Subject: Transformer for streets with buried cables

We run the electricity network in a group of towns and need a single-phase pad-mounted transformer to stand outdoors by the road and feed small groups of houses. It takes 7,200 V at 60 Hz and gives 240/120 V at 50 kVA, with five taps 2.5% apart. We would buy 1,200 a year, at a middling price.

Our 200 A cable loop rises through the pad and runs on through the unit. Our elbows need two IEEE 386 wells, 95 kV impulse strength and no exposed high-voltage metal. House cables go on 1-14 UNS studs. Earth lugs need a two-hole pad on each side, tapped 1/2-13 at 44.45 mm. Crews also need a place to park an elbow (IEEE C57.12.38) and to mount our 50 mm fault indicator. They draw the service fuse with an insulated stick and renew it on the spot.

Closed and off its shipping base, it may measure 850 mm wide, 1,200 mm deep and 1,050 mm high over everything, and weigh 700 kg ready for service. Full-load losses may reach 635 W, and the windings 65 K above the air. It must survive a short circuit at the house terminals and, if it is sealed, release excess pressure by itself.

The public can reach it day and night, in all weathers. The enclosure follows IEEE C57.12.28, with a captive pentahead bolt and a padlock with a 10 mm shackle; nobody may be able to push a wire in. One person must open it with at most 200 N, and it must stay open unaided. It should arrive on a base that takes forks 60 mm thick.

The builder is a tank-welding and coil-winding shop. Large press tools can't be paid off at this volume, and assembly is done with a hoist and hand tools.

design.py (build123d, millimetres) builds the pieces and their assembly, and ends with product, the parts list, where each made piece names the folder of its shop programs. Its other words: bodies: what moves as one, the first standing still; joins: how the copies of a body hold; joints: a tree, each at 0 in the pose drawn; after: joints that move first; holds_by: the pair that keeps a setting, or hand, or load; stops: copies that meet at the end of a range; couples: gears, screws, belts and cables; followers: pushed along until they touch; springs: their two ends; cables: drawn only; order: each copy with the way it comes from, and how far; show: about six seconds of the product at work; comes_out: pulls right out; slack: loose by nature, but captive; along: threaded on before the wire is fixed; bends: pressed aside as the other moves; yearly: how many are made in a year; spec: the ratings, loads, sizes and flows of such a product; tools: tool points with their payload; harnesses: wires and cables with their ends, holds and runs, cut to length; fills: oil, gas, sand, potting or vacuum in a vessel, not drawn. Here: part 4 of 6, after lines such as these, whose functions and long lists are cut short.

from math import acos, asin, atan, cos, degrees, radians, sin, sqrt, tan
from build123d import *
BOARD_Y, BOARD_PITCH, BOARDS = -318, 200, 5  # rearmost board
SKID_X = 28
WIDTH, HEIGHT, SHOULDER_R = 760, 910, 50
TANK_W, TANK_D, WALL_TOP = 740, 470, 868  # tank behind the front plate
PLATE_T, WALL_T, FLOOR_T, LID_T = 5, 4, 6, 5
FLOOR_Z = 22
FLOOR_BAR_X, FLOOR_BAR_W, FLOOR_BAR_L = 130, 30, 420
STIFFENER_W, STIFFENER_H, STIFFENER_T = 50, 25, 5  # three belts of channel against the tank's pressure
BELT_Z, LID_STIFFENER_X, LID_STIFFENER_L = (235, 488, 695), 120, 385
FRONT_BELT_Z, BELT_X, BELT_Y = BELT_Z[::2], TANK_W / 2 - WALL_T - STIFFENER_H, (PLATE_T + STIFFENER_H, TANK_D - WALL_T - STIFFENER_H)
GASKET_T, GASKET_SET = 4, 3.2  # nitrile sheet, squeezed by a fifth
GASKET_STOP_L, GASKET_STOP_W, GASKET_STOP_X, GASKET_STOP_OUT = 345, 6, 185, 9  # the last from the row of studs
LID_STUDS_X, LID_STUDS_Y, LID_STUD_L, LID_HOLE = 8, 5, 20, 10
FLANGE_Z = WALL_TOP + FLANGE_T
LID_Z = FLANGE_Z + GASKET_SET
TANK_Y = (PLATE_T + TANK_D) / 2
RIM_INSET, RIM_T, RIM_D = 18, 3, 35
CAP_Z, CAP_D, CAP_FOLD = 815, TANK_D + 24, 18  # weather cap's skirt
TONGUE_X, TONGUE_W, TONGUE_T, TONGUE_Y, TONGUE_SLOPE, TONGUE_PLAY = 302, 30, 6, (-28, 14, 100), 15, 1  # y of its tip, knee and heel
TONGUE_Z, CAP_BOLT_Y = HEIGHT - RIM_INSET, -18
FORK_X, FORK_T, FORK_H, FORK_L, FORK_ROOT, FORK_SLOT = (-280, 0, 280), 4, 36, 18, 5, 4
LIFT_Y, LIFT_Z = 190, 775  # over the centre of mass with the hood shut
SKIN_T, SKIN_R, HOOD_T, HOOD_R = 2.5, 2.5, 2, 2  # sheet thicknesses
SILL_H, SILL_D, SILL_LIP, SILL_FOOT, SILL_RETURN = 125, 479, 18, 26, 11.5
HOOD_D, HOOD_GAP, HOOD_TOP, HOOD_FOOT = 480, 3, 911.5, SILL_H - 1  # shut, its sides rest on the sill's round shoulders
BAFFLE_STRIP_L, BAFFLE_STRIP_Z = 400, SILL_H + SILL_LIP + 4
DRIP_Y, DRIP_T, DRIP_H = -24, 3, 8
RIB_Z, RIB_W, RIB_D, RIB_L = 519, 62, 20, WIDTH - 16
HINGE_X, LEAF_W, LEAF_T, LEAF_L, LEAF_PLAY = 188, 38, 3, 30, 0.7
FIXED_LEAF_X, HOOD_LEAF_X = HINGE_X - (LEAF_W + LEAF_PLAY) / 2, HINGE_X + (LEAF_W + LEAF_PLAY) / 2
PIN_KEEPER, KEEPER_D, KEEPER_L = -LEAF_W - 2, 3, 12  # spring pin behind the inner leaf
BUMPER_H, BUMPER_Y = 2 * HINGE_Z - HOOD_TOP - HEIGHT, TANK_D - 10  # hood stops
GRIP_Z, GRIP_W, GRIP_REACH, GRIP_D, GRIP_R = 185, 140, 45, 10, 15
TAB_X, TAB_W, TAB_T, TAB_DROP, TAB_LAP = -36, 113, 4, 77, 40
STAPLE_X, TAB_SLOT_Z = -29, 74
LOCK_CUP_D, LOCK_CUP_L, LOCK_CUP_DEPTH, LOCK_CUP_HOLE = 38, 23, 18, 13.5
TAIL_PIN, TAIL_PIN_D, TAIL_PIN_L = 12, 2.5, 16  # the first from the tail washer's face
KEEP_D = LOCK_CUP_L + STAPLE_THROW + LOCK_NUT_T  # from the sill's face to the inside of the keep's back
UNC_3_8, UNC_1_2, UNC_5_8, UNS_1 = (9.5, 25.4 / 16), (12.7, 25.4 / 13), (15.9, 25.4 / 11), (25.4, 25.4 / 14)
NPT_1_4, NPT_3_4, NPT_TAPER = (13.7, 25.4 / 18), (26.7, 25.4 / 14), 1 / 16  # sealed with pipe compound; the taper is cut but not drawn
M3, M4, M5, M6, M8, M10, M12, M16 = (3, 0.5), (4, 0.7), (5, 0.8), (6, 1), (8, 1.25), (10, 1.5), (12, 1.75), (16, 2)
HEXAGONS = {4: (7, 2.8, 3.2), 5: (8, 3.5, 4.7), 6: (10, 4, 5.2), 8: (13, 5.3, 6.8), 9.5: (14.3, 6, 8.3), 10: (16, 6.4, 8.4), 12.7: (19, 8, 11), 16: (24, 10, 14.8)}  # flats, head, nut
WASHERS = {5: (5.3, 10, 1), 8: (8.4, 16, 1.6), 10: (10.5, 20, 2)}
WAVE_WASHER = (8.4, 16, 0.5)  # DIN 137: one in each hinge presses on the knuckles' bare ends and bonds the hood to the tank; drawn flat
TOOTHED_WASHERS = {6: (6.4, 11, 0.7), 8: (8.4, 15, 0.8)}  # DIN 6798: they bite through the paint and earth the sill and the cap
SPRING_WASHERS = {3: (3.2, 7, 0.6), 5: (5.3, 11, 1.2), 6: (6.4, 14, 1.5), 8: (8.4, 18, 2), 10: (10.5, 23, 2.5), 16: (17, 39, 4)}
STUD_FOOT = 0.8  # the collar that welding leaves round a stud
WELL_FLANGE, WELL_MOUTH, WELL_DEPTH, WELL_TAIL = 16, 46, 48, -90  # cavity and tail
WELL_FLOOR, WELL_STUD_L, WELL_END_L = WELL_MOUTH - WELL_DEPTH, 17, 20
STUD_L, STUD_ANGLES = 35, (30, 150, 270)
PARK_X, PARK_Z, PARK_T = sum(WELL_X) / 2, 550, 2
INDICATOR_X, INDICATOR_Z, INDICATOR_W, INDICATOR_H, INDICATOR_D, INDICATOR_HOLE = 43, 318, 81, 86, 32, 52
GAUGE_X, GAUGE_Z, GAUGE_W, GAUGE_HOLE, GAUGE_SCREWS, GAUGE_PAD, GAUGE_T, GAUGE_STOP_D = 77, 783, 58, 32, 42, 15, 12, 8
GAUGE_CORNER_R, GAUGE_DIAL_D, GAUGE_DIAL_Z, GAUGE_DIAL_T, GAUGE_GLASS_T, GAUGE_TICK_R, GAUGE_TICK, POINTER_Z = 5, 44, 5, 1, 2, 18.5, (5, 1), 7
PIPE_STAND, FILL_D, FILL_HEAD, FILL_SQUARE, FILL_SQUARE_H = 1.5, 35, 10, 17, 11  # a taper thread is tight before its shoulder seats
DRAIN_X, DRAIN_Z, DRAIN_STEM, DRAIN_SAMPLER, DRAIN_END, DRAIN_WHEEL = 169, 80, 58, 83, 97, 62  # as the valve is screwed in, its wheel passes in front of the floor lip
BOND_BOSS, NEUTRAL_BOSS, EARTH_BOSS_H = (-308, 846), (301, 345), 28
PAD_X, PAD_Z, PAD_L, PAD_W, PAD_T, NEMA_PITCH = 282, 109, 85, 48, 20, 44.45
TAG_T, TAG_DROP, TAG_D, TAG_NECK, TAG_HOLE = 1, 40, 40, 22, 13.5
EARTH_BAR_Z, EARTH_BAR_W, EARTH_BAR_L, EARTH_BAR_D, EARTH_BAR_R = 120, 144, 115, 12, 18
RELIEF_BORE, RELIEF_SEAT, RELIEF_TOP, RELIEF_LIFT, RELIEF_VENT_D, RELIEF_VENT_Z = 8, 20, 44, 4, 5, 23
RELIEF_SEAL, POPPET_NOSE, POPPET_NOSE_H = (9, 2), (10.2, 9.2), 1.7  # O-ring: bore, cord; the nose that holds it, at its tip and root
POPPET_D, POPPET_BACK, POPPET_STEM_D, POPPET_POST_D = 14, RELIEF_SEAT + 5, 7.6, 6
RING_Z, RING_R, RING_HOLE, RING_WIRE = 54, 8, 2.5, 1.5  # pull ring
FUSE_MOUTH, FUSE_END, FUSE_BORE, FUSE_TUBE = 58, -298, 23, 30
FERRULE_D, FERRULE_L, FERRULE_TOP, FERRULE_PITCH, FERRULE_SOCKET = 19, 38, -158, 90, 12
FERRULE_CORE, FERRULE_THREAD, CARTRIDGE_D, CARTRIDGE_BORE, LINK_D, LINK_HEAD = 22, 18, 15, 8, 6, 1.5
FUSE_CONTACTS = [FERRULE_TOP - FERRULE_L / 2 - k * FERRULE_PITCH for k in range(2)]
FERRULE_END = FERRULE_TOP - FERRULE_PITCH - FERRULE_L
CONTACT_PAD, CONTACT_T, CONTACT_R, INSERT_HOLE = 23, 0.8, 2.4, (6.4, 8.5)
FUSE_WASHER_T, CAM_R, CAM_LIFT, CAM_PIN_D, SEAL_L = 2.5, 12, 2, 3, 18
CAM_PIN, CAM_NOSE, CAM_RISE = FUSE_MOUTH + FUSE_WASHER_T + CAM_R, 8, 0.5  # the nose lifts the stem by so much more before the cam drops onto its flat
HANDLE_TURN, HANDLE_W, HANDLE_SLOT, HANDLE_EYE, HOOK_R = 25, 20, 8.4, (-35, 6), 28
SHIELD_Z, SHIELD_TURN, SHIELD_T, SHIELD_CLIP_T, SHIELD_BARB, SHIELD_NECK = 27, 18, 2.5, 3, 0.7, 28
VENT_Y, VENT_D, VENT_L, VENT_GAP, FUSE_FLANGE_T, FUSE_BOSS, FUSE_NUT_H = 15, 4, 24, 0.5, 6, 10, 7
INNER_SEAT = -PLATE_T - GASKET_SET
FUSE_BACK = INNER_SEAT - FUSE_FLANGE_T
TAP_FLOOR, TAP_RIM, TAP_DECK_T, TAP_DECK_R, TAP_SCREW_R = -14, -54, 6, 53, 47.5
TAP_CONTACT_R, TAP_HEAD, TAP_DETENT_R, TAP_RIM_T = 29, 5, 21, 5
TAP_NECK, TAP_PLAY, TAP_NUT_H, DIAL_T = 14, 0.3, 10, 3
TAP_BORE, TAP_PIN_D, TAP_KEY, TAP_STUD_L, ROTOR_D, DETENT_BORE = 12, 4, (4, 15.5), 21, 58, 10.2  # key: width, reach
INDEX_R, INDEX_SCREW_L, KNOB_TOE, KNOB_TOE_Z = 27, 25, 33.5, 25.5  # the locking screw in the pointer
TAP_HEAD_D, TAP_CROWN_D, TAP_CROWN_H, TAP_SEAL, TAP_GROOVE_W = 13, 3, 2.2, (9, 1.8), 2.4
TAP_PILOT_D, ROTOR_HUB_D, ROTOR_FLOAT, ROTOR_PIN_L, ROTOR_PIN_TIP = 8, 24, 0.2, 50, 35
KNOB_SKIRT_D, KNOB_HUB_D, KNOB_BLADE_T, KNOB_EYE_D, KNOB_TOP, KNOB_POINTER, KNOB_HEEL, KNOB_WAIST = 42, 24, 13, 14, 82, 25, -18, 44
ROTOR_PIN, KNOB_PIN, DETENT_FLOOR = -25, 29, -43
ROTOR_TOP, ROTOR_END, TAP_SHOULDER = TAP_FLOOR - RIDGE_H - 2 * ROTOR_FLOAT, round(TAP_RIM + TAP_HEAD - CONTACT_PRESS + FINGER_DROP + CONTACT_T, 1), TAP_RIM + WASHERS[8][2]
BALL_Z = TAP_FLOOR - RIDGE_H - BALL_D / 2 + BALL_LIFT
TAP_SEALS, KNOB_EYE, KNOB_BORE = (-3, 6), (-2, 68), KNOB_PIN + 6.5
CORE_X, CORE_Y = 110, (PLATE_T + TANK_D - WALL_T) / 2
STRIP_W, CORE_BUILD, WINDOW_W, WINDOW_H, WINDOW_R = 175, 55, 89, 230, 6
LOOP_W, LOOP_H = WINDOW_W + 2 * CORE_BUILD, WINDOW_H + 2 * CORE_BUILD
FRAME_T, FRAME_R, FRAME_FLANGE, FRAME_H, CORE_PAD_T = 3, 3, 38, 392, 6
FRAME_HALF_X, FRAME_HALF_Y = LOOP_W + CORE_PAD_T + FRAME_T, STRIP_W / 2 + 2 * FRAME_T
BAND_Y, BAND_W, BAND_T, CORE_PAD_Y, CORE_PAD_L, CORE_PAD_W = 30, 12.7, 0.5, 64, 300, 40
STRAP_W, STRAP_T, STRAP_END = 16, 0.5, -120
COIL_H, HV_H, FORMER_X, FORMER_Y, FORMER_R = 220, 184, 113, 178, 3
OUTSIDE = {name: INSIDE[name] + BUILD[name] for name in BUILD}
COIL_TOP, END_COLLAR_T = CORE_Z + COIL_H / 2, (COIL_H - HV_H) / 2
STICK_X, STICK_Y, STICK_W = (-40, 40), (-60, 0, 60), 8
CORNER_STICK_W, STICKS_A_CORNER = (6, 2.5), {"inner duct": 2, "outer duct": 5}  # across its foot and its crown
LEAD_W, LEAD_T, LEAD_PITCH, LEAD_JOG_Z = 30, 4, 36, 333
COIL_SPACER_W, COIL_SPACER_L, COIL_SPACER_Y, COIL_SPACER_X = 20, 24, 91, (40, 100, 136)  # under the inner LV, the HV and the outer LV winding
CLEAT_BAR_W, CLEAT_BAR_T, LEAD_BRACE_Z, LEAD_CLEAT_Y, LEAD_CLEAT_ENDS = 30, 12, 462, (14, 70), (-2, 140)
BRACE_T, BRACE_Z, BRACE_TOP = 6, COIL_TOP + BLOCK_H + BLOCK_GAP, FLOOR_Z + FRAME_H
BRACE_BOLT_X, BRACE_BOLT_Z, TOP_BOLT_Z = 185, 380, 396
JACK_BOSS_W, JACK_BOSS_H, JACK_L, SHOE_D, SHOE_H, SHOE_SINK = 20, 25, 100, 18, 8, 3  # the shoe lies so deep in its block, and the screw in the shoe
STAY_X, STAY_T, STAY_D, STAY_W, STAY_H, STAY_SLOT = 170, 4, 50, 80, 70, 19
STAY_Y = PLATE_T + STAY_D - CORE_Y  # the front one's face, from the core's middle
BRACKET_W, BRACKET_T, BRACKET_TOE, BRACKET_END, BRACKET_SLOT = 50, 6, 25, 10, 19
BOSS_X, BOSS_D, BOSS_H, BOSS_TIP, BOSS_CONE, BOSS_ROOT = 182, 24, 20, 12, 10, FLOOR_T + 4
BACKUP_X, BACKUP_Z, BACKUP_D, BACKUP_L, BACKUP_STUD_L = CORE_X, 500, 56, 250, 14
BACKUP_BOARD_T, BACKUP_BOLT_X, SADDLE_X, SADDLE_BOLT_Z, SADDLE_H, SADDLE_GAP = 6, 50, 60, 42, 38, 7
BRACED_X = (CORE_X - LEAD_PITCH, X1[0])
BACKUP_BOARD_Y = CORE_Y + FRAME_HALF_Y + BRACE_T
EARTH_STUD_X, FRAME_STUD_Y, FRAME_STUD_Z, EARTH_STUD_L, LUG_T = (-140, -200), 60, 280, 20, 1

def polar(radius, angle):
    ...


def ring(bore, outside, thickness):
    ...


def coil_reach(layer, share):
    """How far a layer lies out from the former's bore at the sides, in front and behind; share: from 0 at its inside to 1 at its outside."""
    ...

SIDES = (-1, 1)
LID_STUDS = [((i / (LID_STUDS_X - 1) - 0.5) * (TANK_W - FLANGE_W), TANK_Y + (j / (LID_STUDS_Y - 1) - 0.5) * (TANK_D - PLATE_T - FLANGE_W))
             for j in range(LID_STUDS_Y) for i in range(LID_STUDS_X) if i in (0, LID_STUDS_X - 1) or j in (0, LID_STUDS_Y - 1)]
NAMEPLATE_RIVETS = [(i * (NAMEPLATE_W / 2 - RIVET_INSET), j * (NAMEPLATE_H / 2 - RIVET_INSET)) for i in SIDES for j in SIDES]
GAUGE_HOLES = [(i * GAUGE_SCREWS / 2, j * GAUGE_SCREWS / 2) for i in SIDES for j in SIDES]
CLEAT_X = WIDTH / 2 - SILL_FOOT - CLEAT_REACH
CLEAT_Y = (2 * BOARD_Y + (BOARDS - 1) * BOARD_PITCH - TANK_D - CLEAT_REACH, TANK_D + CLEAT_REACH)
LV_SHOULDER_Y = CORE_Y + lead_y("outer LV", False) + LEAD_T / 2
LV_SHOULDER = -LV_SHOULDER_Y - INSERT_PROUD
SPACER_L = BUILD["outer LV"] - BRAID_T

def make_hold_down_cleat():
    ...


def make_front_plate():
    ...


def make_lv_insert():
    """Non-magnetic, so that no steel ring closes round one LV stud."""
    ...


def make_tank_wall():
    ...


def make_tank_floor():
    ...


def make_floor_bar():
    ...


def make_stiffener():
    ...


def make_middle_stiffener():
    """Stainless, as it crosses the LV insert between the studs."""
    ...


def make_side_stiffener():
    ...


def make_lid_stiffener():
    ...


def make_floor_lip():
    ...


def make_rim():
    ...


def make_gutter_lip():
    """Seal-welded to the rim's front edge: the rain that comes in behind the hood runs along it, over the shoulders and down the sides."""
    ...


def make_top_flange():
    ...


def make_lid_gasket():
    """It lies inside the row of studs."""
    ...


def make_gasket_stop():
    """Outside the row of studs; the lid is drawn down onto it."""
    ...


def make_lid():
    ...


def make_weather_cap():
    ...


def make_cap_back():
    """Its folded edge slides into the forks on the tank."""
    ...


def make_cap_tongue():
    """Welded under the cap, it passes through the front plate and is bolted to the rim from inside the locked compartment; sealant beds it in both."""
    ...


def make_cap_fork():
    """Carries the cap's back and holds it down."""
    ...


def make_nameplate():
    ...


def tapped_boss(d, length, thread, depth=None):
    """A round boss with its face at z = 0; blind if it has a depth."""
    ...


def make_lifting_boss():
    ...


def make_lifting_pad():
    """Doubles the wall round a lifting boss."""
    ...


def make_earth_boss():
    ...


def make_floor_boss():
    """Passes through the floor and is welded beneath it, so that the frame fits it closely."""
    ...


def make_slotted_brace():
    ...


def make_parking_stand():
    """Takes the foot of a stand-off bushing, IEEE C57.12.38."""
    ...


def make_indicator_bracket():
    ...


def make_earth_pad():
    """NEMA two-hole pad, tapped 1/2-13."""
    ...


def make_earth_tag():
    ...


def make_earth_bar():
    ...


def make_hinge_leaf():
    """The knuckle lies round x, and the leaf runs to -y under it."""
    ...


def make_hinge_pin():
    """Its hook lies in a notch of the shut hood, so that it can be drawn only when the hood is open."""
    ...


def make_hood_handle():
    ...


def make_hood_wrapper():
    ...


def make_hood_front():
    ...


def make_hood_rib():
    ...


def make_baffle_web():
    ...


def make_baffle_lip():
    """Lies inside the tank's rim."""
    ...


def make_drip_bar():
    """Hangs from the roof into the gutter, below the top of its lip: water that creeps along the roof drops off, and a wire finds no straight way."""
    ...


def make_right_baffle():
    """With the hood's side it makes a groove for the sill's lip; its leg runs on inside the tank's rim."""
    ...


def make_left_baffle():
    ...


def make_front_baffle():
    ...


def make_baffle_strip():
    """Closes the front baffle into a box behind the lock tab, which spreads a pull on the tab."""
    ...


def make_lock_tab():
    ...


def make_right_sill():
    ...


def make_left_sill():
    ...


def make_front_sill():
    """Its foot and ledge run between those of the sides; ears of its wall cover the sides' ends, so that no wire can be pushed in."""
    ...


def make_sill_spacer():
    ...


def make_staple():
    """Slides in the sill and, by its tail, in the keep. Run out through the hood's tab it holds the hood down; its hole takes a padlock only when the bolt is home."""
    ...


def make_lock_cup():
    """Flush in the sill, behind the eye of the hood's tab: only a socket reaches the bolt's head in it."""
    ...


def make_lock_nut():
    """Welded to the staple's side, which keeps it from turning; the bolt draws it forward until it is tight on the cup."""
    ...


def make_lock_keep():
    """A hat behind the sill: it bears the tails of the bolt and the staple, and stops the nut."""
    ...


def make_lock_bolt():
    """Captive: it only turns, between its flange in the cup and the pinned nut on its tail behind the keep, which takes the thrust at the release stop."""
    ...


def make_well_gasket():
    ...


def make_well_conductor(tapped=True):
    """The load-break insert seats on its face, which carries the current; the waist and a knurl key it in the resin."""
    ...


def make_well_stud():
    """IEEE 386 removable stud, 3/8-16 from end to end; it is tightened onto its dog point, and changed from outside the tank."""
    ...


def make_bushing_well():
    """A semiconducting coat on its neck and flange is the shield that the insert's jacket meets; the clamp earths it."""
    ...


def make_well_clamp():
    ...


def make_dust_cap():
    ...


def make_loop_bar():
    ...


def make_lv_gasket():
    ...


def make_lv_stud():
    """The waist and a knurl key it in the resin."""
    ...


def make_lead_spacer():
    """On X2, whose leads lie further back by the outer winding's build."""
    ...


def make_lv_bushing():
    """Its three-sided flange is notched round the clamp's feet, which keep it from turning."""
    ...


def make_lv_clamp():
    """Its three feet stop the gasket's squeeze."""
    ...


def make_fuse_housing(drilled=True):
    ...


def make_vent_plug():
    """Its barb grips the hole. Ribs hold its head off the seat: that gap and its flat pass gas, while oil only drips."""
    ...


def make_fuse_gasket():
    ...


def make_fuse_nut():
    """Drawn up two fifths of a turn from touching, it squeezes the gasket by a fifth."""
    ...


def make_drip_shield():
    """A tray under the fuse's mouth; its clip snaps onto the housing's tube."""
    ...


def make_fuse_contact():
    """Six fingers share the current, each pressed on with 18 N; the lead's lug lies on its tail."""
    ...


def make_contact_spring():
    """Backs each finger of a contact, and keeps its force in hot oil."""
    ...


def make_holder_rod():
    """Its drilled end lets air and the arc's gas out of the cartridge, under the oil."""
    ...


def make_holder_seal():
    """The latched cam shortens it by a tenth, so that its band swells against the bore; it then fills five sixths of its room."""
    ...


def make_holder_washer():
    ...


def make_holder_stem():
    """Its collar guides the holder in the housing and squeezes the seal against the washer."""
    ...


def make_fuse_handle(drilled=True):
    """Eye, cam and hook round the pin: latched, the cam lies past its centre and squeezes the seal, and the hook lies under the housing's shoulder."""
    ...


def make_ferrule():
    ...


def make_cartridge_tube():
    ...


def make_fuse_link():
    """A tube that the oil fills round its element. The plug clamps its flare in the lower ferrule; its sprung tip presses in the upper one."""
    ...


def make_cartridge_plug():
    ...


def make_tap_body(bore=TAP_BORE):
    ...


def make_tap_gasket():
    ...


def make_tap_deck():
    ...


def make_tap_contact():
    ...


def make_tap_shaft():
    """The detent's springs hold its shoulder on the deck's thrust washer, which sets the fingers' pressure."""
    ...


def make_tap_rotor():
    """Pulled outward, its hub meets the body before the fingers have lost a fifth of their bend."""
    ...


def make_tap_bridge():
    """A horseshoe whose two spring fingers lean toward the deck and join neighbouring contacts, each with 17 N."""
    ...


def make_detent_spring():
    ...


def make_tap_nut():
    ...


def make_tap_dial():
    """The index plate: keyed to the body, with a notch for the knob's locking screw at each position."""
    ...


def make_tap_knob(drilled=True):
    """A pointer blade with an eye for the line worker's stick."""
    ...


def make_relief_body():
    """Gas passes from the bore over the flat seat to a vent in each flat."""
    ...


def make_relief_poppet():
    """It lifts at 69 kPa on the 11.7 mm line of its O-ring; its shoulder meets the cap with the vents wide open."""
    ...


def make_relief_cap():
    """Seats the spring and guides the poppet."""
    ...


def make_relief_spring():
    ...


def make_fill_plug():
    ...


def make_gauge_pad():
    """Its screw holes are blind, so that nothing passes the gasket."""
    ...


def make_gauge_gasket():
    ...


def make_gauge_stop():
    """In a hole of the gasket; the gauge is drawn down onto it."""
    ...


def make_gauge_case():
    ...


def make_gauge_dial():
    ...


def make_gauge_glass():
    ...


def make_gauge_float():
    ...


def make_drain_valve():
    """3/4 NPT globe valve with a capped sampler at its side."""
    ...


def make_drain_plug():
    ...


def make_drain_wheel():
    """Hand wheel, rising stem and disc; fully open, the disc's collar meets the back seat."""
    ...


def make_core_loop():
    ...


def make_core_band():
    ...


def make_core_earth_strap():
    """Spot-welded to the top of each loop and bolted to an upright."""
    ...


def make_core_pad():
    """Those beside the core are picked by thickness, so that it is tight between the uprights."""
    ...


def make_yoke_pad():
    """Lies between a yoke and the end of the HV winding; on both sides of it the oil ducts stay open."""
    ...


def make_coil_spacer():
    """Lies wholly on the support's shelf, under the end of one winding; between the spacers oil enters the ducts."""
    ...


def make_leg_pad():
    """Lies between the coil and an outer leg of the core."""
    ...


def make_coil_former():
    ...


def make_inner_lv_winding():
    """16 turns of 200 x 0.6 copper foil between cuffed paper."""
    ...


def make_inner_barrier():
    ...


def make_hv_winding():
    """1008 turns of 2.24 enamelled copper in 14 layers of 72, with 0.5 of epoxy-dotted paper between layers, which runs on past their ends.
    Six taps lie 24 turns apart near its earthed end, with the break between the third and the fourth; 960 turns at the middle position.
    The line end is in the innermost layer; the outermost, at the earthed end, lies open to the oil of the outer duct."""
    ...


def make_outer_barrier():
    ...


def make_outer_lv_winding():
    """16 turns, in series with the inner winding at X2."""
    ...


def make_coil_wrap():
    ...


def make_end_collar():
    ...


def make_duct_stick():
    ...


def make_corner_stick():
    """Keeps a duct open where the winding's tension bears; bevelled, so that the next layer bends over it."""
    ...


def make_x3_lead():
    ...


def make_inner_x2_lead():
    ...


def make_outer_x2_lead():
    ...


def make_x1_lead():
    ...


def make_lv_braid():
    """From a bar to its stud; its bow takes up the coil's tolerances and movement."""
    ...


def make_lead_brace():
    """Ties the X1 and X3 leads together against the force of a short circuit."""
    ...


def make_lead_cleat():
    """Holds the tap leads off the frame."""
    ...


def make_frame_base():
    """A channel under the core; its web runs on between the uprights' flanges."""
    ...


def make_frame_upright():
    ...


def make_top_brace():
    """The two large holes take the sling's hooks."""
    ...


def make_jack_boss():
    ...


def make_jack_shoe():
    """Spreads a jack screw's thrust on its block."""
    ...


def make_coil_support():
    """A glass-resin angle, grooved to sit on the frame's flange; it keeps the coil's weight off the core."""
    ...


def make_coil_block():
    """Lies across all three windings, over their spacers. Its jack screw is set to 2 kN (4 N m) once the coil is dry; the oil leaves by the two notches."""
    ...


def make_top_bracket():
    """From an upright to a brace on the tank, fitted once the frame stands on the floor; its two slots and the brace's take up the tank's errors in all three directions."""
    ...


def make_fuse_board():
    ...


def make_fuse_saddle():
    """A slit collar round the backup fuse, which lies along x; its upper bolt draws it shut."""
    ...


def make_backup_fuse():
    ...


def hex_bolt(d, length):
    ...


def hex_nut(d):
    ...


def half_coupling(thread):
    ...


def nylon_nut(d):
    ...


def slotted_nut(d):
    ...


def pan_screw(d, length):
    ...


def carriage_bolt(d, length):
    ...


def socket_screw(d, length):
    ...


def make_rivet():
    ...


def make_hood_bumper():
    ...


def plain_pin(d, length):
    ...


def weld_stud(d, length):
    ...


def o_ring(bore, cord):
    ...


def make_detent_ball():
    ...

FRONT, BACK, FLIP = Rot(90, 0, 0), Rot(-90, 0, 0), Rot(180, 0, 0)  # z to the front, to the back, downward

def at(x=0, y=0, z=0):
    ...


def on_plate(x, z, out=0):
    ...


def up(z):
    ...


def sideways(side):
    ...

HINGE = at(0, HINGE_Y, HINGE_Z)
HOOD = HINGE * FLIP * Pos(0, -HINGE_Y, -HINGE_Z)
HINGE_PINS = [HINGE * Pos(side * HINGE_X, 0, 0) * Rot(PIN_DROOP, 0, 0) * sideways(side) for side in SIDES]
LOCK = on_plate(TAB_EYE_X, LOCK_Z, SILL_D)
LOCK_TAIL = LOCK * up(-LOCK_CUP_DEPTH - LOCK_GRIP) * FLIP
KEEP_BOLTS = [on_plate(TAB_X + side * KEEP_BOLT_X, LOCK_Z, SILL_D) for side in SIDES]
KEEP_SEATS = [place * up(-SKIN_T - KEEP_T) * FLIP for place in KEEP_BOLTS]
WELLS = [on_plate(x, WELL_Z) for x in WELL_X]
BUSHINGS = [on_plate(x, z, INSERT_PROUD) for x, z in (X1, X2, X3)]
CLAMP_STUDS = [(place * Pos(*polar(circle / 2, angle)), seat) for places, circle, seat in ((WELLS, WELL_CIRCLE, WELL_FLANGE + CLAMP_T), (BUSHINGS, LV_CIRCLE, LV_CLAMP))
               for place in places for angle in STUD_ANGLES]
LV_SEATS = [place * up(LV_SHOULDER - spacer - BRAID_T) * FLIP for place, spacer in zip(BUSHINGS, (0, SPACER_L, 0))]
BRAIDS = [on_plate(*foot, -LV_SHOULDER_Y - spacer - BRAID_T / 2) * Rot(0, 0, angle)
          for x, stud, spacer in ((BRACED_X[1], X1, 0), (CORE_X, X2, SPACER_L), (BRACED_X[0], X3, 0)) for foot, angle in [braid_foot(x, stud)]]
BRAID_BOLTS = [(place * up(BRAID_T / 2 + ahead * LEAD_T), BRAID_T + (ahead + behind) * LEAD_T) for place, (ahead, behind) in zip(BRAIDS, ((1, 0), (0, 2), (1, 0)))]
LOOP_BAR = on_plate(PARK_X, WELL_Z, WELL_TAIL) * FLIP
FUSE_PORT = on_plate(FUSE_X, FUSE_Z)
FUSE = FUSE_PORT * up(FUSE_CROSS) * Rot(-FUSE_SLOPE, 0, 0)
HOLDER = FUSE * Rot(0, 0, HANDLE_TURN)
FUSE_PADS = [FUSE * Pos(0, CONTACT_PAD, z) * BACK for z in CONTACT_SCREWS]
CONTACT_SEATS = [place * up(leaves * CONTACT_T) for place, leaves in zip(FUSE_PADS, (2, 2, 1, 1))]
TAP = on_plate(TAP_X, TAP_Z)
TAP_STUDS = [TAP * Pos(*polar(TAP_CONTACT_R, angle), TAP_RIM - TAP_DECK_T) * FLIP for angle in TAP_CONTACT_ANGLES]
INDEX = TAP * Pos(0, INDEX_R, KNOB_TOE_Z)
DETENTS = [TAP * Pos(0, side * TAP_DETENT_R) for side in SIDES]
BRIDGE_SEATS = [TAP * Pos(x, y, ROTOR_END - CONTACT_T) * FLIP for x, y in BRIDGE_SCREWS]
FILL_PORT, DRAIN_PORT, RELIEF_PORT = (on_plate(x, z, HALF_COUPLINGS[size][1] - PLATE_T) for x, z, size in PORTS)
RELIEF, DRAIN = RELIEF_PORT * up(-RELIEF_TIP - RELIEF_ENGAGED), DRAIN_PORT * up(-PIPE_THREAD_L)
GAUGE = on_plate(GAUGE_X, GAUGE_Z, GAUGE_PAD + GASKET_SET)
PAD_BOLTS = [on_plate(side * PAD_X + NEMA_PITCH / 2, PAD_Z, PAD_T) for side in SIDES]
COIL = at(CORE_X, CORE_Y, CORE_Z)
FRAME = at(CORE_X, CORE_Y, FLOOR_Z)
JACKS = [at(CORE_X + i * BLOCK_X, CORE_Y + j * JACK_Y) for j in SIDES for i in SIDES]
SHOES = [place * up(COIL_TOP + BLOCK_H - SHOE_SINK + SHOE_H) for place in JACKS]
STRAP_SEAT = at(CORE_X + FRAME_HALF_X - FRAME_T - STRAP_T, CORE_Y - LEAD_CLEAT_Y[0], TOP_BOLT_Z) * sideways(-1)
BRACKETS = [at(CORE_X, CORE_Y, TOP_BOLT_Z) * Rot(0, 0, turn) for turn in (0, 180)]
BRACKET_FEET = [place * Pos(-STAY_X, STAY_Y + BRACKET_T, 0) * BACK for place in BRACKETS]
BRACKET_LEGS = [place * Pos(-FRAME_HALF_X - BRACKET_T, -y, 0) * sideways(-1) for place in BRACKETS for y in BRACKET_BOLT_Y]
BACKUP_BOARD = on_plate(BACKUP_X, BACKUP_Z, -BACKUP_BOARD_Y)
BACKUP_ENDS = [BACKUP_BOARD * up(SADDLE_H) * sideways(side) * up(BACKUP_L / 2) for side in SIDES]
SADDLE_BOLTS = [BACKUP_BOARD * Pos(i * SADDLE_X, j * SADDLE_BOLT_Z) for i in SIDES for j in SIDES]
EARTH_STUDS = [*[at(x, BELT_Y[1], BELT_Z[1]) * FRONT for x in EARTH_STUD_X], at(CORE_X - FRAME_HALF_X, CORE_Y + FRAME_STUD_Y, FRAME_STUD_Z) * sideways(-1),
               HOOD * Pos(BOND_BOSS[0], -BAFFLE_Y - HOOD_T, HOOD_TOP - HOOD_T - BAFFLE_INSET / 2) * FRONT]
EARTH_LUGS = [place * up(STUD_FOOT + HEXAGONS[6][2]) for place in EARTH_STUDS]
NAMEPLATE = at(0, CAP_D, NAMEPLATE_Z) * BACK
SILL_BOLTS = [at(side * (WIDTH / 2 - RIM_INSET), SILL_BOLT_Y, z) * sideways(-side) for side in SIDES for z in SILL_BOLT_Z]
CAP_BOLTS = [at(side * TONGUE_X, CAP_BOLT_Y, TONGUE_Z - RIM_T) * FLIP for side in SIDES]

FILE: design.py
# Each bolt of the core's frame: the place of its head, and the thickness that it grips
FRAME_BOLTS = [*[(at(CORE_X + i * BRACE_BOLT_X, CORE_Y + j * (FRAME_HALF_Y + BRACE_T), BRACE_BOLT_Z) * Rot(-90 * j, 0, 0), BRACE_T + FRAME_T) for j in SIDES for i in SIDES],
               *[(at(BACKUP_X + i * BACKUP_BOLT_X, BACKUP_BOARD_Y + BACKUP_BOARD_T, TOP_BOLT_Z) * BACK, BACKUP_BOARD_T + BRACE_T) for i in SIDES]]
GASKET_STOPS = [*[at(i * GASKET_STOP_X, y, FLANGE_Z) for y in (LID_STUDS[0][1] - GASKET_STOP_OUT, LID_STUDS[-1][1] + GASKET_STOP_OUT) for i in SIDES],
                *[at(i * (LID_STUDS[-1][0] + GASKET_STOP_OUT), TANK_Y, FLANGE_Z) * Rot(0, 0, 90) for i in SIDES]]
LEAD_BRACE = on_plate(0, LEAD_BRACE_Z, -LV_SHOULDER_Y)
LEAD_CLEAT = at(CORE_X - FRAME_HALF_X, CORE_Y, TOP_BOLT_Z) * Rot(0, 0, 90) * FRONT
# Each bolt of the two bars that hold leads: the place of its head, and the thickness that it grips
CLEAT_BOLTS = [*[(LEAD_BRACE * Pos(x, 0, LEAD_T), LEAD_T + CLEAT_BAR_T) for x in BRACED_X],
               *[(LEAD_CLEAT * Pos(y, 0, FRAME_T), FRAME_T + CLEAT_BAR_T) for y in LEAD_CLEAT_Y]]
STICKS = [place for duct in ("inner duct", "outer duct") for beside, *ends in [coil_reach(duct, 0.5)] for side, end in zip(SIDES, ends)
          for place in (*[Pos(x, side * (FORMER_Y / 2 + end)) for x in STICK_X], *[Pos(side * (FORMER_X / 2 + beside), y) * Rot(0, 0, 90) for y in STICK_Y])]
CORNER_STICKS = [Pos(i * (FORMER_X / 2 - FORMER_R), j * (FORMER_Y / 2 - FORMER_R + end - beside)) * Rot(0, 0, j * (90 - i * (k + 0.5) * 90 / count)) * Pos(FORMER_R + beside, 0)
                 for duct, count in STICKS_A_CORNER.items() for beside, *ends in [coil_reach(duct, 0)] for j, end in zip(SIDES, ends) for i in SIDES for k in range(count)]
BOARD_PLACES = [at(SKID_X, BOARD_Y + k * BOARD_PITCH) for k in range(BOARDS)]


def placed(piece, places):
    return [place * piece for place in places]


if __name__ == "__main__":
    assembly = Compound(children=[
        at() * make_front_plate(),  # Front plate-1
        at() * make_lv_insert(),  # LV insert-1
        at() * make_tank_wall(),  # Tank wall-1
        at(z=FLOOR_Z) * make_tank_floor(),  # Tank floor-1
        *placed(make_floor_bar(), [at(side * FLOOR_BAR_X, TANK_Y) for side in SIDES]),  # Floor bar
        *placed(make_stiffener(), [at(0, BELT_Y[0], z) * FRONT for z in FRONT_BELT_Z]),  # Stiffener
        *placed(make_stiffener(), [at(0, BELT_Y[1], z) * BACK for z in BELT_Z]),  # Stiffener
        at(0, BELT_Y[0], BELT_Z[1]) * FRONT * make_middle_stiffener(),  # Middle stiffener-1
        *placed(make_side_stiffener(), [at(side * BELT_X, sum(BELT_Y) / 2, z) * Rot(0, 0, -90 * side) * BACK for side in SIDES for z in BELT_Z]),  # Side stiffener
        *placed(make_lid_stiffener(), [at(side * LID_STIFFENER_X, TANK_Y, LID_Z - STIFFENER_H) * Rot(0, 0, 90) for side in SIDES]),  # Lid stiffener
        at(z=FLOOR_Z) * make_floor_lip(),  # Floor lip-1
        *placed(make_floor_boss(), [FRAME * Pos(side * BOSS_X, 0, 0) for side in SIDES]),  # Floor boss
        at() * make_rim(),  # Rim-1
        at() * make_gutter_lip(),  # Gutter lip-1
        at(z=WALL_TOP) * make_top_flange(),  # Top flange-1
        *placed(make_slotted_brace(), [place * Pos(-STAY_X, STAY_Y - STAY_D, 0) for place in BRACKETS]),  # Slotted brace
        *placed(make_lifting_boss(), [at(side * (WIDTH / 2 - SKIN_T), LIFT_Y, LIFT_Z) * sideways(side) for side in SIDES]),  # Lifting boss
        *placed(make_lifting_pad(), [at(side * (TANK_W / 2 - WALL_T), LIFT_Y, LIFT_Z) * sideways(-side) for side in SIDES]),  # Lifting pad
        *placed(make_cap_fork(), [at(x, TANK_D, CAP_Z + FORK_SLOT / 2) for x in FORK_X]),  # Cap fork
        *placed(make_earth_boss(), [on_plate(*boss, EARTH_BOSS_H) for boss in (BOND_BOSS, NEUTRAL_BOSS)]),  # Earth boss
        *placed(half_coupling(NPT_3_4), [FILL_PORT, DRAIN_PORT]),  # Pipe boss
        RELIEF_PORT * half_coupling(NPT_1_4),  # Relief boss-1
        on_plate(GAUGE_X, GAUGE_Z) * make_gauge_pad(),  # Gauge pad-1
        on_plate(PARK_X, PARK_Z) * make_parking_stand(),  # Parking stand-1
        on_plate(INDICATOR_X, INDICATOR_Z) * make_indicator_bracket(),  # Indicator bracket-1
        at(z=EARTH_BAR_Z) * make_earth_bar(),  # Earth bar-1
        *placed(make_earth_pad(), [on_plate(side * PAD_X, PAD_Z) for side in SIDES]),  # Earth pad
        *placed(make_earth_tag(), PAD_BOLTS),  # Earth tag
        *placed(hex_bolt(UNC_1_2[0], 19), [place * up(TAG_T) for place in PAD_BOLTS]),  # Earth bolt
        *placed(weld_stud(UNC_3_8[0], STUD_L), [place for place, _ in CLAMP_STUDS]),  # Clamp stud
        *placed(weld_stud(8, LID_STUD_L), [at(x, y, FLANGE_Z) for x, y in LID_STUDS]),  # Lid stud
        *placed(make_gasket_stop(), GASKET_STOPS),  # Gasket stop
        at(z=FLANGE_Z) * make_lid_gasket(),  # Lid gasket-1
        at(z=LID_Z) * make_lid(),  # Lid-1
        *placed(ring(*SPRING_WASHERS[8]), [at(x, y, LID_Z + LID_T) for x, y in LID_STUDS]),  # Lid washer
        *placed(hex_nut(8), [at(x, y, LID_Z + LID_T + SPRING_WASHERS[8][2]) for x, y in LID_STUDS]),  # Lid nut
        at() * make_weather_cap(),  # Weather cap-1
        at() * make_cap_back(),  # Cap back-1
        *placed(make_cap_tongue(), [at(side * TONGUE_X, 0, TONGUE_Z) for side in SIDES]),  # Cap tongue
        *placed(ring(*TOOTHED_WASHERS[6]), CAP_BOLTS),  # Cap washer
        *placed(hex_bolt(6, 12), [place * up(TOOTHED_WASHERS[6][2]) for place in CAP_BOLTS]),  # Cap bolt
        NAMEPLATE * make_nameplate(),  # Nameplate-1
        *placed(make_rivet(), [NAMEPLATE * Pos(x, y, TAG_T) for x, y in NAMEPLATE_RIVETS]),  # Rivet
        *placed(make_hood_bumper(), [at(side * HINGE_X, BUMPER_Y, HEIGHT) * FLIP for side in SIDES]),  # Hood bumper

        *placed(make_hinge_leaf(), [HINGE * Pos(side * HOOD_LEAF_X, 0, 0) * FLIP for side in SIDES]),  # Hinge leaf
        *placed(make_hinge_leaf(), [HINGE * Pos(side * FIXED_LEAF_X, 0, 0) * FRONT for side in SIDES]),  # Hinge leaf
        *placed(make_hinge_pin(), HINGE_PINS),  # Hinge pin
        *placed(ring(*WAVE_WASHER), [place * up(-LEAF_PLAY / 2) for place in HINGE_PINS]),  # Hinge washer
        *placed(plain_pin(KEEPER_D, KEEPER_L), [place * Pos(0, KEEPER_L / 2, PIN_KEEPER) * FRONT for place in HINGE_PINS]),  # Keeper pin
        HOOD * make_hood_wrapper(),  # Hood wrapper-1
        HOOD * make_hood_front(),  # Hood front-1
        HOOD * Pos(0, HOOD_T - HOOD_D, RIB_Z) * make_hood_rib(),  # Hood rib-1
        HOOD * make_baffle_web(),  # Baffle web-1
        HOOD * make_baffle_lip(),  # Baffle lip-1
        HOOD * Pos(0, DRIP_Y, HOOD_TOP - HOOD_T) * make_drip_bar(),  # Drip bar-1
        HOOD * make_left_baffle(),  # Left baffle-1
        HOOD * make_right_baffle(),  # Right baffle-1
        HOOD * make_front_baffle(),  # Front baffle-1
        HOOD * Pos(TAB_X, HOOD_T - HOOD_D, BAFFLE_STRIP_Z) * make_baffle_strip(),  # Baffle strip-1
        HOOD * make_lock_tab(),  # Lock tab-1
        HOOD * Pos(0, -HOOD_D, GRIP_Z) * make_hood_handle(),  # Hood handle-1

        at() * make_front_sill(),  # Front sill-1
        at() * make_left_sill(),  # Left sill-1
        at() * make_right_sill(),  # Right sill-1
        *placed(make_sill_spacer(), SILL_BOLTS),  # Sill spacer
        *placed(ring(*TOOTHED_WASHERS[8]), [place * up(RIM_T) for place in SILL_BOLTS]),  # Sill washer
        *placed(hex_bolt(8, 16), [place * up(RIM_T + TOOTHED_WASHERS[8][2]) for place in SILL_BOLTS]),  # Sill bolt
        LOCK * make_lock_cup(),  # Lock cup-1

        on_plate(STAPLE_X, TAB_SLOT_Z, SILL_D - KEEP_D) * make_staple(),  # Staple-1
        LOCK * up(-KEEP_D) * make_lock_nut(),  # Lock nut-1
        LOCK * up(-LOCK_CUP_DEPTH) * make_lock_bolt(),  # Lock bolt-1
        LOCK_TAIL * ring(*WASHERS[10]),  # Tail washer-1
        LOCK_TAIL * up(WASHERS[10][2]) * slotted_nut(10),  # Tail nut-1
        LOCK_TAIL * Pos(0, TAIL_PIN_L / 2, TAIL_PIN) * FRONT * plain_pin(TAIL_PIN_D, TAIL_PIN_L),  # Tail pin-1
        on_plate(TAB_X, TAB_SLOT_Z, SILL_D) * make_lock_keep(),  # Lock keep-1
        *placed(carriage_bolt(8, 20), KEEP_BOLTS),  # Keep bolt
        *placed(ring(*SPRING_WASHERS[8]), KEEP_SEATS),  # Keep washer
        *placed(hex_nut(8), [place * up(SPRING_WASHERS[8][2]) for place in KEEP_SEATS]),  # Keep nut
        *placed(make_hold_down_cleat(), [at(side * CLEAT_X, CLEAT_Y[0]) * Rot(0, 0, 90 + 90 * side) for side in SIDES]),  # Hold-down cleat
        *placed(make_hold_down_cleat(), [at(side * CLEAT_X, CLEAT_Y[1]) * Rot(0, 0, 90) for side in SIDES]),  # Hold-down cleat

        *placed(make_well_gasket(), WELLS),  # Well gasket
        *placed(make_bushing_well(), WELLS),  # Bushing well
        *placed(make_well_conductor(), WELLS),  # Well conductor
        *placed(make_well_stud(), [place * up(WELL_FLOOR) for place in WELLS]),  # Well stud
        *placed(make_well_clamp(), [place * up(WELL_FLANGE) for place in WELLS]),  # Well clamp
        *placed(make_dust_cap(), [place * up(WELL_MOUTH) for place in WELLS]),  # Dust cap
        *placed(make_lv_gasket(), BUSHINGS),  # LV gasket
        *placed(make_lv_bushing(), BUSHINGS),  # LV bushing
        *placed(make_lv_stud(), BUSHINGS),  # LV stud
        *placed(make_lv_clamp(), BUSHINGS),  # LV clamp
        *placed(ring(*WASHERS[10]), [place * up(seat) for place, seat in CLAMP_STUDS]),  # Clamp washer
        *placed(hex_nut(UNC_3_8[0]), [place * up(seat + WASHERS[10][2]) for place, seat in CLAMP_STUDS]),  # Clamp nut
        LOOP_BAR * make_loop_bar(),  # Loop bar-1
        *placed(ring(*SPRING_WASHERS[10]), [place * up(WELL_TAIL - LEAD_T) * FLIP for place in WELLS]),  # Bar washer
        *placed(hex_nut(10), [place * up(WELL_TAIL - LEAD_T - SPRING_WASHERS[10][2]) * FLIP for place in WELLS]),  # Bar nut
        LOOP_BAR * FLIP * hex_bolt(6, 16),  # Terminal bolt-1
        *placed(ring(*SPRING_WASHERS[6]), [LOOP_BAR * up(LEAD_T), *BACKUP_ENDS]),  # Terminal washer
        *placed(hex_nut(6), [place * up(SPRING_WASHERS[6][2]) for place in (LOOP_BAR * up(LEAD_T), *BACKUP_ENDS)]),  # Terminal nut
        *placed(ring(*SPRING_WASHERS[16]), LV_SEATS),  # Lead washer
        *placed(hex_nut(16), [place * up(SPRING_WASHERS[16][2]) for place in LV_SEATS]),  # Lead nut
        BUSHINGS[1] * up(LV_SHOULDER - SPACER_L) * make_lead_spacer(),  # Lead spacer-1
        *placed(weld_stud(6, EARTH_STUD_L), EARTH_STUDS),  # Earth stud
        *placed(ring(*SPRING_WASHERS[6]), [place * up(LUG_T) for place in EARTH_LUGS]),  # Earth washer
        *placed(hex_nut(6), [place * up(STUD_FOOT) for place in EARTH_STUDS]),  # Earth nut
        *placed(hex_nut(6), [place * up(LUG_T + SPRING_WASHERS[6][2]) for place in EARTH_LUGS]),  # Earth nut

        FUSE * make_fuse_housing(),  # Fuse housing-1
        FUSE_PORT * Pos(0, VENT_Y, FUSE_BACK) * make_vent_plug(),  # Vent plug-1
        FUSE_PORT * up(INNER_SEAT) * make_fuse_gasket(),  # Fuse gasket-1
        FUSE * up(SHIELD_Z) * Rot(0, 0, SHIELD_TURN) * make_drip_shield(),  # Drip shield-1
        FUSE_PORT * make_fuse_nut(),  # Fuse nut-1
        *placed(tapped_boss(INSERT_HOLE[0], 8, M5), FUSE_PADS),  # Contact insert
        *placed(make_fuse_contact(), [FUSE * up(z) for z in FUSE_CONTACTS]),  # Fuse contact
        *placed(make_contact_spring(), [FUSE * up(z) for z in FUSE_CONTACTS]),  # Contact spring
        *placed(ring(*SPRING_WASHERS[5]), CONTACT_SEATS),  # Contact washer
        *placed(pan_screw(5, 10), [place * up(SPRING_WASHERS[5][2]) for place in CONTACT_SEATS]),  # Contact screw
        HOLDER * make_holder_rod(),  # Holder rod-1
        HOLDER * make_holder_stem(),  # Holder stem-1
        HOLDER * up(FUSE_MOUTH) * FLIP * make_holder_seal(),  # Holder seal-1
        HOLDER * up(FUSE_MOUTH) * make_holder_washer(),  # Holder washer-1
        HOLDER * up(CAM_PIN) * make_fuse_handle(),  # Fuse handle-1
        HOLDER * Pos(0, HANDLE_W / 2, CAM_PIN) * FRONT * plain_pin(CAM_PIN_D, HANDLE_W),  # Handle pin-1
        *placed(make_ferrule(), [HOLDER * up(FERRULE_TOP), HOLDER * up(FERRULE_END) * FLIP]),  # Ferrule
        HOLDER * up(FERRULE_END + FERRULE_L - FERRULE_SOCKET) * make_cartridge_tube(),  # Cartridge tube-1
        HOLDER * up(FERRULE_END + FERRULE_CORE) * make_fuse_link(),  # Fuse link-1
        HOLDER * up(FERRULE_END) * make_cartridge_plug(),  # Cartridge plug-1

        TAP * make_tap_body(),  # Tap body-1
        TAP * up(INNER_SEAT) * make_tap_gasket(),  # Tap gasket-1
        TAP * make_tap_dial(),  # Tap dial-1
        TAP * up(DIAL_T) * make_tap_nut(),  # Tap nut-1
        TAP * up(TAP_RIM) * make_tap_deck(),  # Tap deck-1
        *placed(pan_screw(4, 20), [TAP * Pos(*polar(TAP_SCREW_R, angle), TAP_RIM - TAP_DECK_T) * FLIP for angle in STUD_ANGLES]),  # Deck screw
        *placed(nylon_nut(4), [TAP * Pos(*polar(TAP_SCREW_R, angle), TAP_RIM + TAP_RIM_T) for angle in STUD_ANGLES]),  # Deck nut
        *placed(make_tap_contact(), [place * FLIP * up(TAP_DECK_T) for place in TAP_STUDS]),  # Tap contact
        *placed(hex_nut(5), [place * up(k * (HEXAGONS[5][2] + LUG_T)) for k in range(2) for place in TAP_STUDS]),  # Contact nut
        TAP * make_tap_shaft(),  # Tap shaft-1
        TAP * up(TAP_RIM) * ring(*WASHERS[8]),  # Thrust washer-1
        *placed(o_ring(*TAP_SEAL), [TAP * up(z) for z in TAP_SEALS]),  # Shaft seal
        TAP * make_tap_rotor(),  # Tap rotor-1
        TAP * Pos(ROTOR_PIN_TIP - ROTOR_PIN_L, 0, ROTOR_PIN) * sideways(1) * plain_pin(TAP_PIN_D, ROTOR_PIN_L),  # Rotor pin-1
        TAP * up(ROTOR_END) * make_tap_bridge(),  # Tap bridge-1
        *placed(ring(*SPRING_WASHERS[3]), BRIDGE_SEATS),  # Bridge washer
        *placed(pan_screw(3, 8), [place * up(SPRING_WASHERS[3][2]) for place in BRIDGE_SEATS]),  # Bridge screw
        *placed(make_detent_spring(), [place * up(DETENT_FLOOR) for place in DETENTS]),  # Detent spring
        *placed(make_detent_ball(), [place * up(BALL_Z) for place in DETENTS]),  # Detent ball
        TAP * make_tap_knob(),  # Tap knob-1
        TAP * Pos(-KNOB_HUB_D / 2, 0, KNOB_PIN) * sideways(1) * plain_pin(TAP_PIN_D, KNOB_HUB_D),  # Knob pin-1
        INDEX * tapped_boss(INSERT_HOLE[0], 8, M5),  # Knob insert-1
        INDEX * socket_screw(5, INDEX_SCREW_L),  # Index screw-1

        RELIEF * make_relief_body(),  # Relief body-1
        RELIEF * make_relief_poppet(),  # Relief poppet-1
        RELIEF * make_relief_cap(),  # Relief cap-1
        RELIEF * up(RELIEF_SEAT + POPPET_NOSE_H / 2) * o_ring(*RELIEF_SEAL),  # Relief seal-1
        RELIEF * up(POPPET_BACK) * make_relief_spring(),  # Relief spring-1
        RELIEF * Pos(0, -RING_R, RING_Z) * o_ring(2 * RING_R - RING_WIRE, RING_WIRE),  # Pull ring-1
        FILL_PORT * up(PIPE_STAND) * make_fill_plug(),  # Fill plug-1
        GAUGE * up(-GASKET_SET) * make_gauge_gasket(),  # Gauge gasket-1
        *placed(make_gauge_stop(), [GAUGE * Pos(x, y, -GASKET_SET) for x, y in GAUGE_HOLES]),  # Gauge stop
        GAUGE * make_gauge_case(),  # Gauge case-1
        GAUGE * up(GAUGE_DIAL_Z) * make_gauge_dial(),  # Gauge dial-1
        GAUGE * up(GAUGE_T) * make_gauge_glass(),  # Gauge glass-1
        GAUGE * make_gauge_float(),  # Gauge float-1
        *placed(pan_screw(5, 25), [GAUGE * Pos(x, y, GAUGE_T + WASHERS[5][2]) for x, y in GAUGE_HOLES]),  # Gauge screw
        *placed(ring(*WASHERS[5]), [GAUGE * Pos(x, y, GAUGE_T) for x, y in GAUGE_HOLES]),  # Gauge washer
        DRAIN * make_drain_valve(),  # Drain valve-1
        DRAIN * up(DRAIN_STEM) * BACK * make_drain_wheel(),  # Drain wheel-1
        DRAIN * up(DRAIN_END) * make_drain_plug(),  # Drain plug-1

        COIL * make_coil_former(),  # Coil former-1
        COIL * make_inner_lv_winding(),  # Inner LV winding-1
        COIL * make_inner_barrier(),  # Inner barrier-1
        COIL * make_hv_winding(),  # HV winding-1
        *placed(make_end_collar(), [COIL * up(-COIL_H / 2), COIL * up(HV_H / 2)]),  # End collar
        COIL * make_outer_barrier(),  # Outer barrier-1
        COIL * make_outer_lv_winding(),  # Outer LV winding-1
        COIL * make_coil_wrap(),  # Coil wrap-1
        *placed(make_duct_stick(), [COIL * place for place in STICKS]),  # Duct stick
        *placed(make_corner_stick(), [COIL * place for place in CORNER_STICKS]),  # Corner stick
        at() * make_x1_lead(),  # X1 lead-1
        at() * make_outer_x2_lead(),  # Outer X2 lead-1
        at() * make_inner_x2_lead(),  # Inner X2 lead-1
        at() * make_x3_lead(),  # X3 lead-1
        *placed(make_lv_braid(), BRAIDS),  # LV braid
        *placed(hex_bolt(10, 30), [place for place, _ in BRAID_BOLTS]),  # Braid bolt
        *placed(ring(*SPRING_WASHERS[10]), [place * up(-grip) * FLIP for place, grip in BRAID_BOLTS]),  # Braid washer
        *placed(hex_nut(10), [place * up(-grip - SPRING_WASHERS[10][2]) * FLIP for place, grip in BRAID_BOLTS]),  # Braid nut
        *placed(make_core_loop(), [COIL * Pos(side * LOOP_W / 2, 0, 0) for side in SIDES]),  # Core loop
        *placed(make_yoke_pad(), [COIL * Pos(i * LOOP_W / 2, 0, k * (WINDOW_H + COIL_H) / 4) for k in SIDES for i in SIDES]),  # Yoke pad
        *placed(make_coil_spacer(), [COIL * Rot(0, 0, turn) * Pos(side * x, COIL_SPACER_Y, -COIL_H / 2) for turn in (180, 0) for side in SIDES for x in COIL_SPACER_X]),  # Coil spacer
        *placed(make_leg_pad(), [COIL * sideways(side) * up(FORMER_X / 2 + OUTSIDE["wrap"]) for side in SIDES]),  # Leg pad
        *placed(make_core_band(), [COIL * Pos(0, side * BAND_Y, 0) for side in SIDES]),  # Core band
        COIL * Pos(0, -LEAD_CLEAT_Y[0], LOOP_H / 2) * make_core_earth_strap(),  # Core earth strap-1
        STRAP_SEAT * ring(*SPRING_WASHERS[6]),  # Strap washer-1
        STRAP_SEAT * up(SPRING_WASHERS[6][2]) * hex_bolt(6, 16),  # Strap bolt-1
        STRAP_SEAT * up(-STRAP_T - FRAME_T) * FLIP * hex_nut(6),  # Strap nut-1
        FRAME * make_frame_base(),  # Frame base-1
        *placed(make_frame_upright(), [FRAME * Pos(side * FRAME_HALF_X, 0, 0) * Rot(0, 0, side * 90) for side in SIDES]),  # Frame upright
        *placed(make_core_pad(), [FRAME * Pos(0, side * CORE_PAD_Y, FRAME_T) for side in SIDES]),  # Core pad
        *placed(make_core_pad(), [COIL * Pos(i * LOOP_W, j * CORE_PAD_Y, 0) * sideways(i) for i in SIDES for j in SIDES]),  # Core pad
        *placed(make_coil_support(), [COIL * Rot(0, 0, turn) * Pos(0, FRAME_HALF_Y, -WINDOW_H / 2) for turn in (180, 0)]),  # Coil support
        *placed(make_coil_block(), [place * up(COIL_TOP) for place in JACKS]),  # Coil block
        *placed(make_top_brace(), [at(CORE_X, CORE_Y + side * (FRAME_HALF_Y + BRACE_T / 2)) for side in SIDES]),  # Top brace
        *placed(make_jack_boss(), [place * up(BRACE_TOP) for place in JACKS]),  # Jack boss
        *placed(make_jack_shoe(), SHOES),  # Jack shoe
        *placed(hex_bolt(10, JACK_L), [place * up(JACK_L - SHOE_SINK) for place in SHOES]),  # Jack screw
        *placed(hex_nut(10), [place * up(BRACE_TOP) for place in JACKS]),  # Jack nut
        *placed(hex_bolt(10, 30), [place for place, _ in FRAME_BOLTS]),  # Frame bolt
        *placed(ring(*SPRING_WASHERS[10]), [place * up(-grip) * FLIP for place, grip in FRAME_BOLTS]),  # Frame washer
        *placed(hex_nut(10), [place * up(-grip - SPRING_WASHERS[10][2]) * FLIP for place, grip in FRAME_BOLTS]),  # Frame nut
        *placed(make_top_bracket(), BRACKETS),  # Top bracket
        *placed(carriage_bolt(10, 30), [place * up(-BRACKET_T - STAY_T) * FLIP for place in BRACKET_FEET]),  # Carriage bolt
        *placed(hex_bolt(10, 25), [place * up(-BRACKET_T - FRAME_T) * FLIP for place in BRACKET_LEGS]),  # Bracket bolt
        *placed(ring(*SPRING_WASHERS[10]), BRACKET_FEET + BRACKET_LEGS),  # Bracket washer
        *placed(hex_nut(10), [place * up(SPRING_WASHERS[10][2]) for place in BRACKET_FEET + BRACKET_LEGS]),  # Bracket nut
        LEAD_BRACE * make_lead_brace(),  # Lead brace-1
        LEAD_CLEAT * make_lead_cleat(),  # Lead cleat-1
        *placed(hex_bolt(6, 25), [place for place, _ in CLEAT_BOLTS]),  # Cleat bolt
        *placed(ring(*SPRING_WASHERS[6]), [place * up(-grip) * FLIP for place, grip in CLEAT_BOLTS]),  # Cleat washer
        *placed(hex_nut(6), [place * up(-grip - SPRING_WASHERS[6][2]) * FLIP for place, grip in CLEAT_BOLTS]),  # Cleat nut
        BACKUP_BOARD * make_fuse_board(),  # Fuse board-1
        BACKUP_BOARD * up(SADDLE_H) * sideways(1) * make_backup_fuse(),  # Backup fuse-1
        *placed(make_fuse_saddle(), [BACKUP_BOARD * Pos(side * SADDLE_X, 0, SADDLE_H) for side in SIDES]),  # Fuse saddle
        *placed(ring(*SPRING_WASHERS[6]), [place * up(2 * SADDLE_H) for place in SADDLE_BOLTS]),  # Saddle washer
        *placed(hex_bolt(6, 100), [place * up(2 * SADDLE_H + SPRING_WASHERS[6][2]) for place in SADDLE_BOLTS]),  # Saddle bolt
        *placed(hex_nut(6), [place * up(-BACKUP_BOARD_T) * FLIP for place in SADDLE_BOLTS[1::2]]),  # Saddle nut
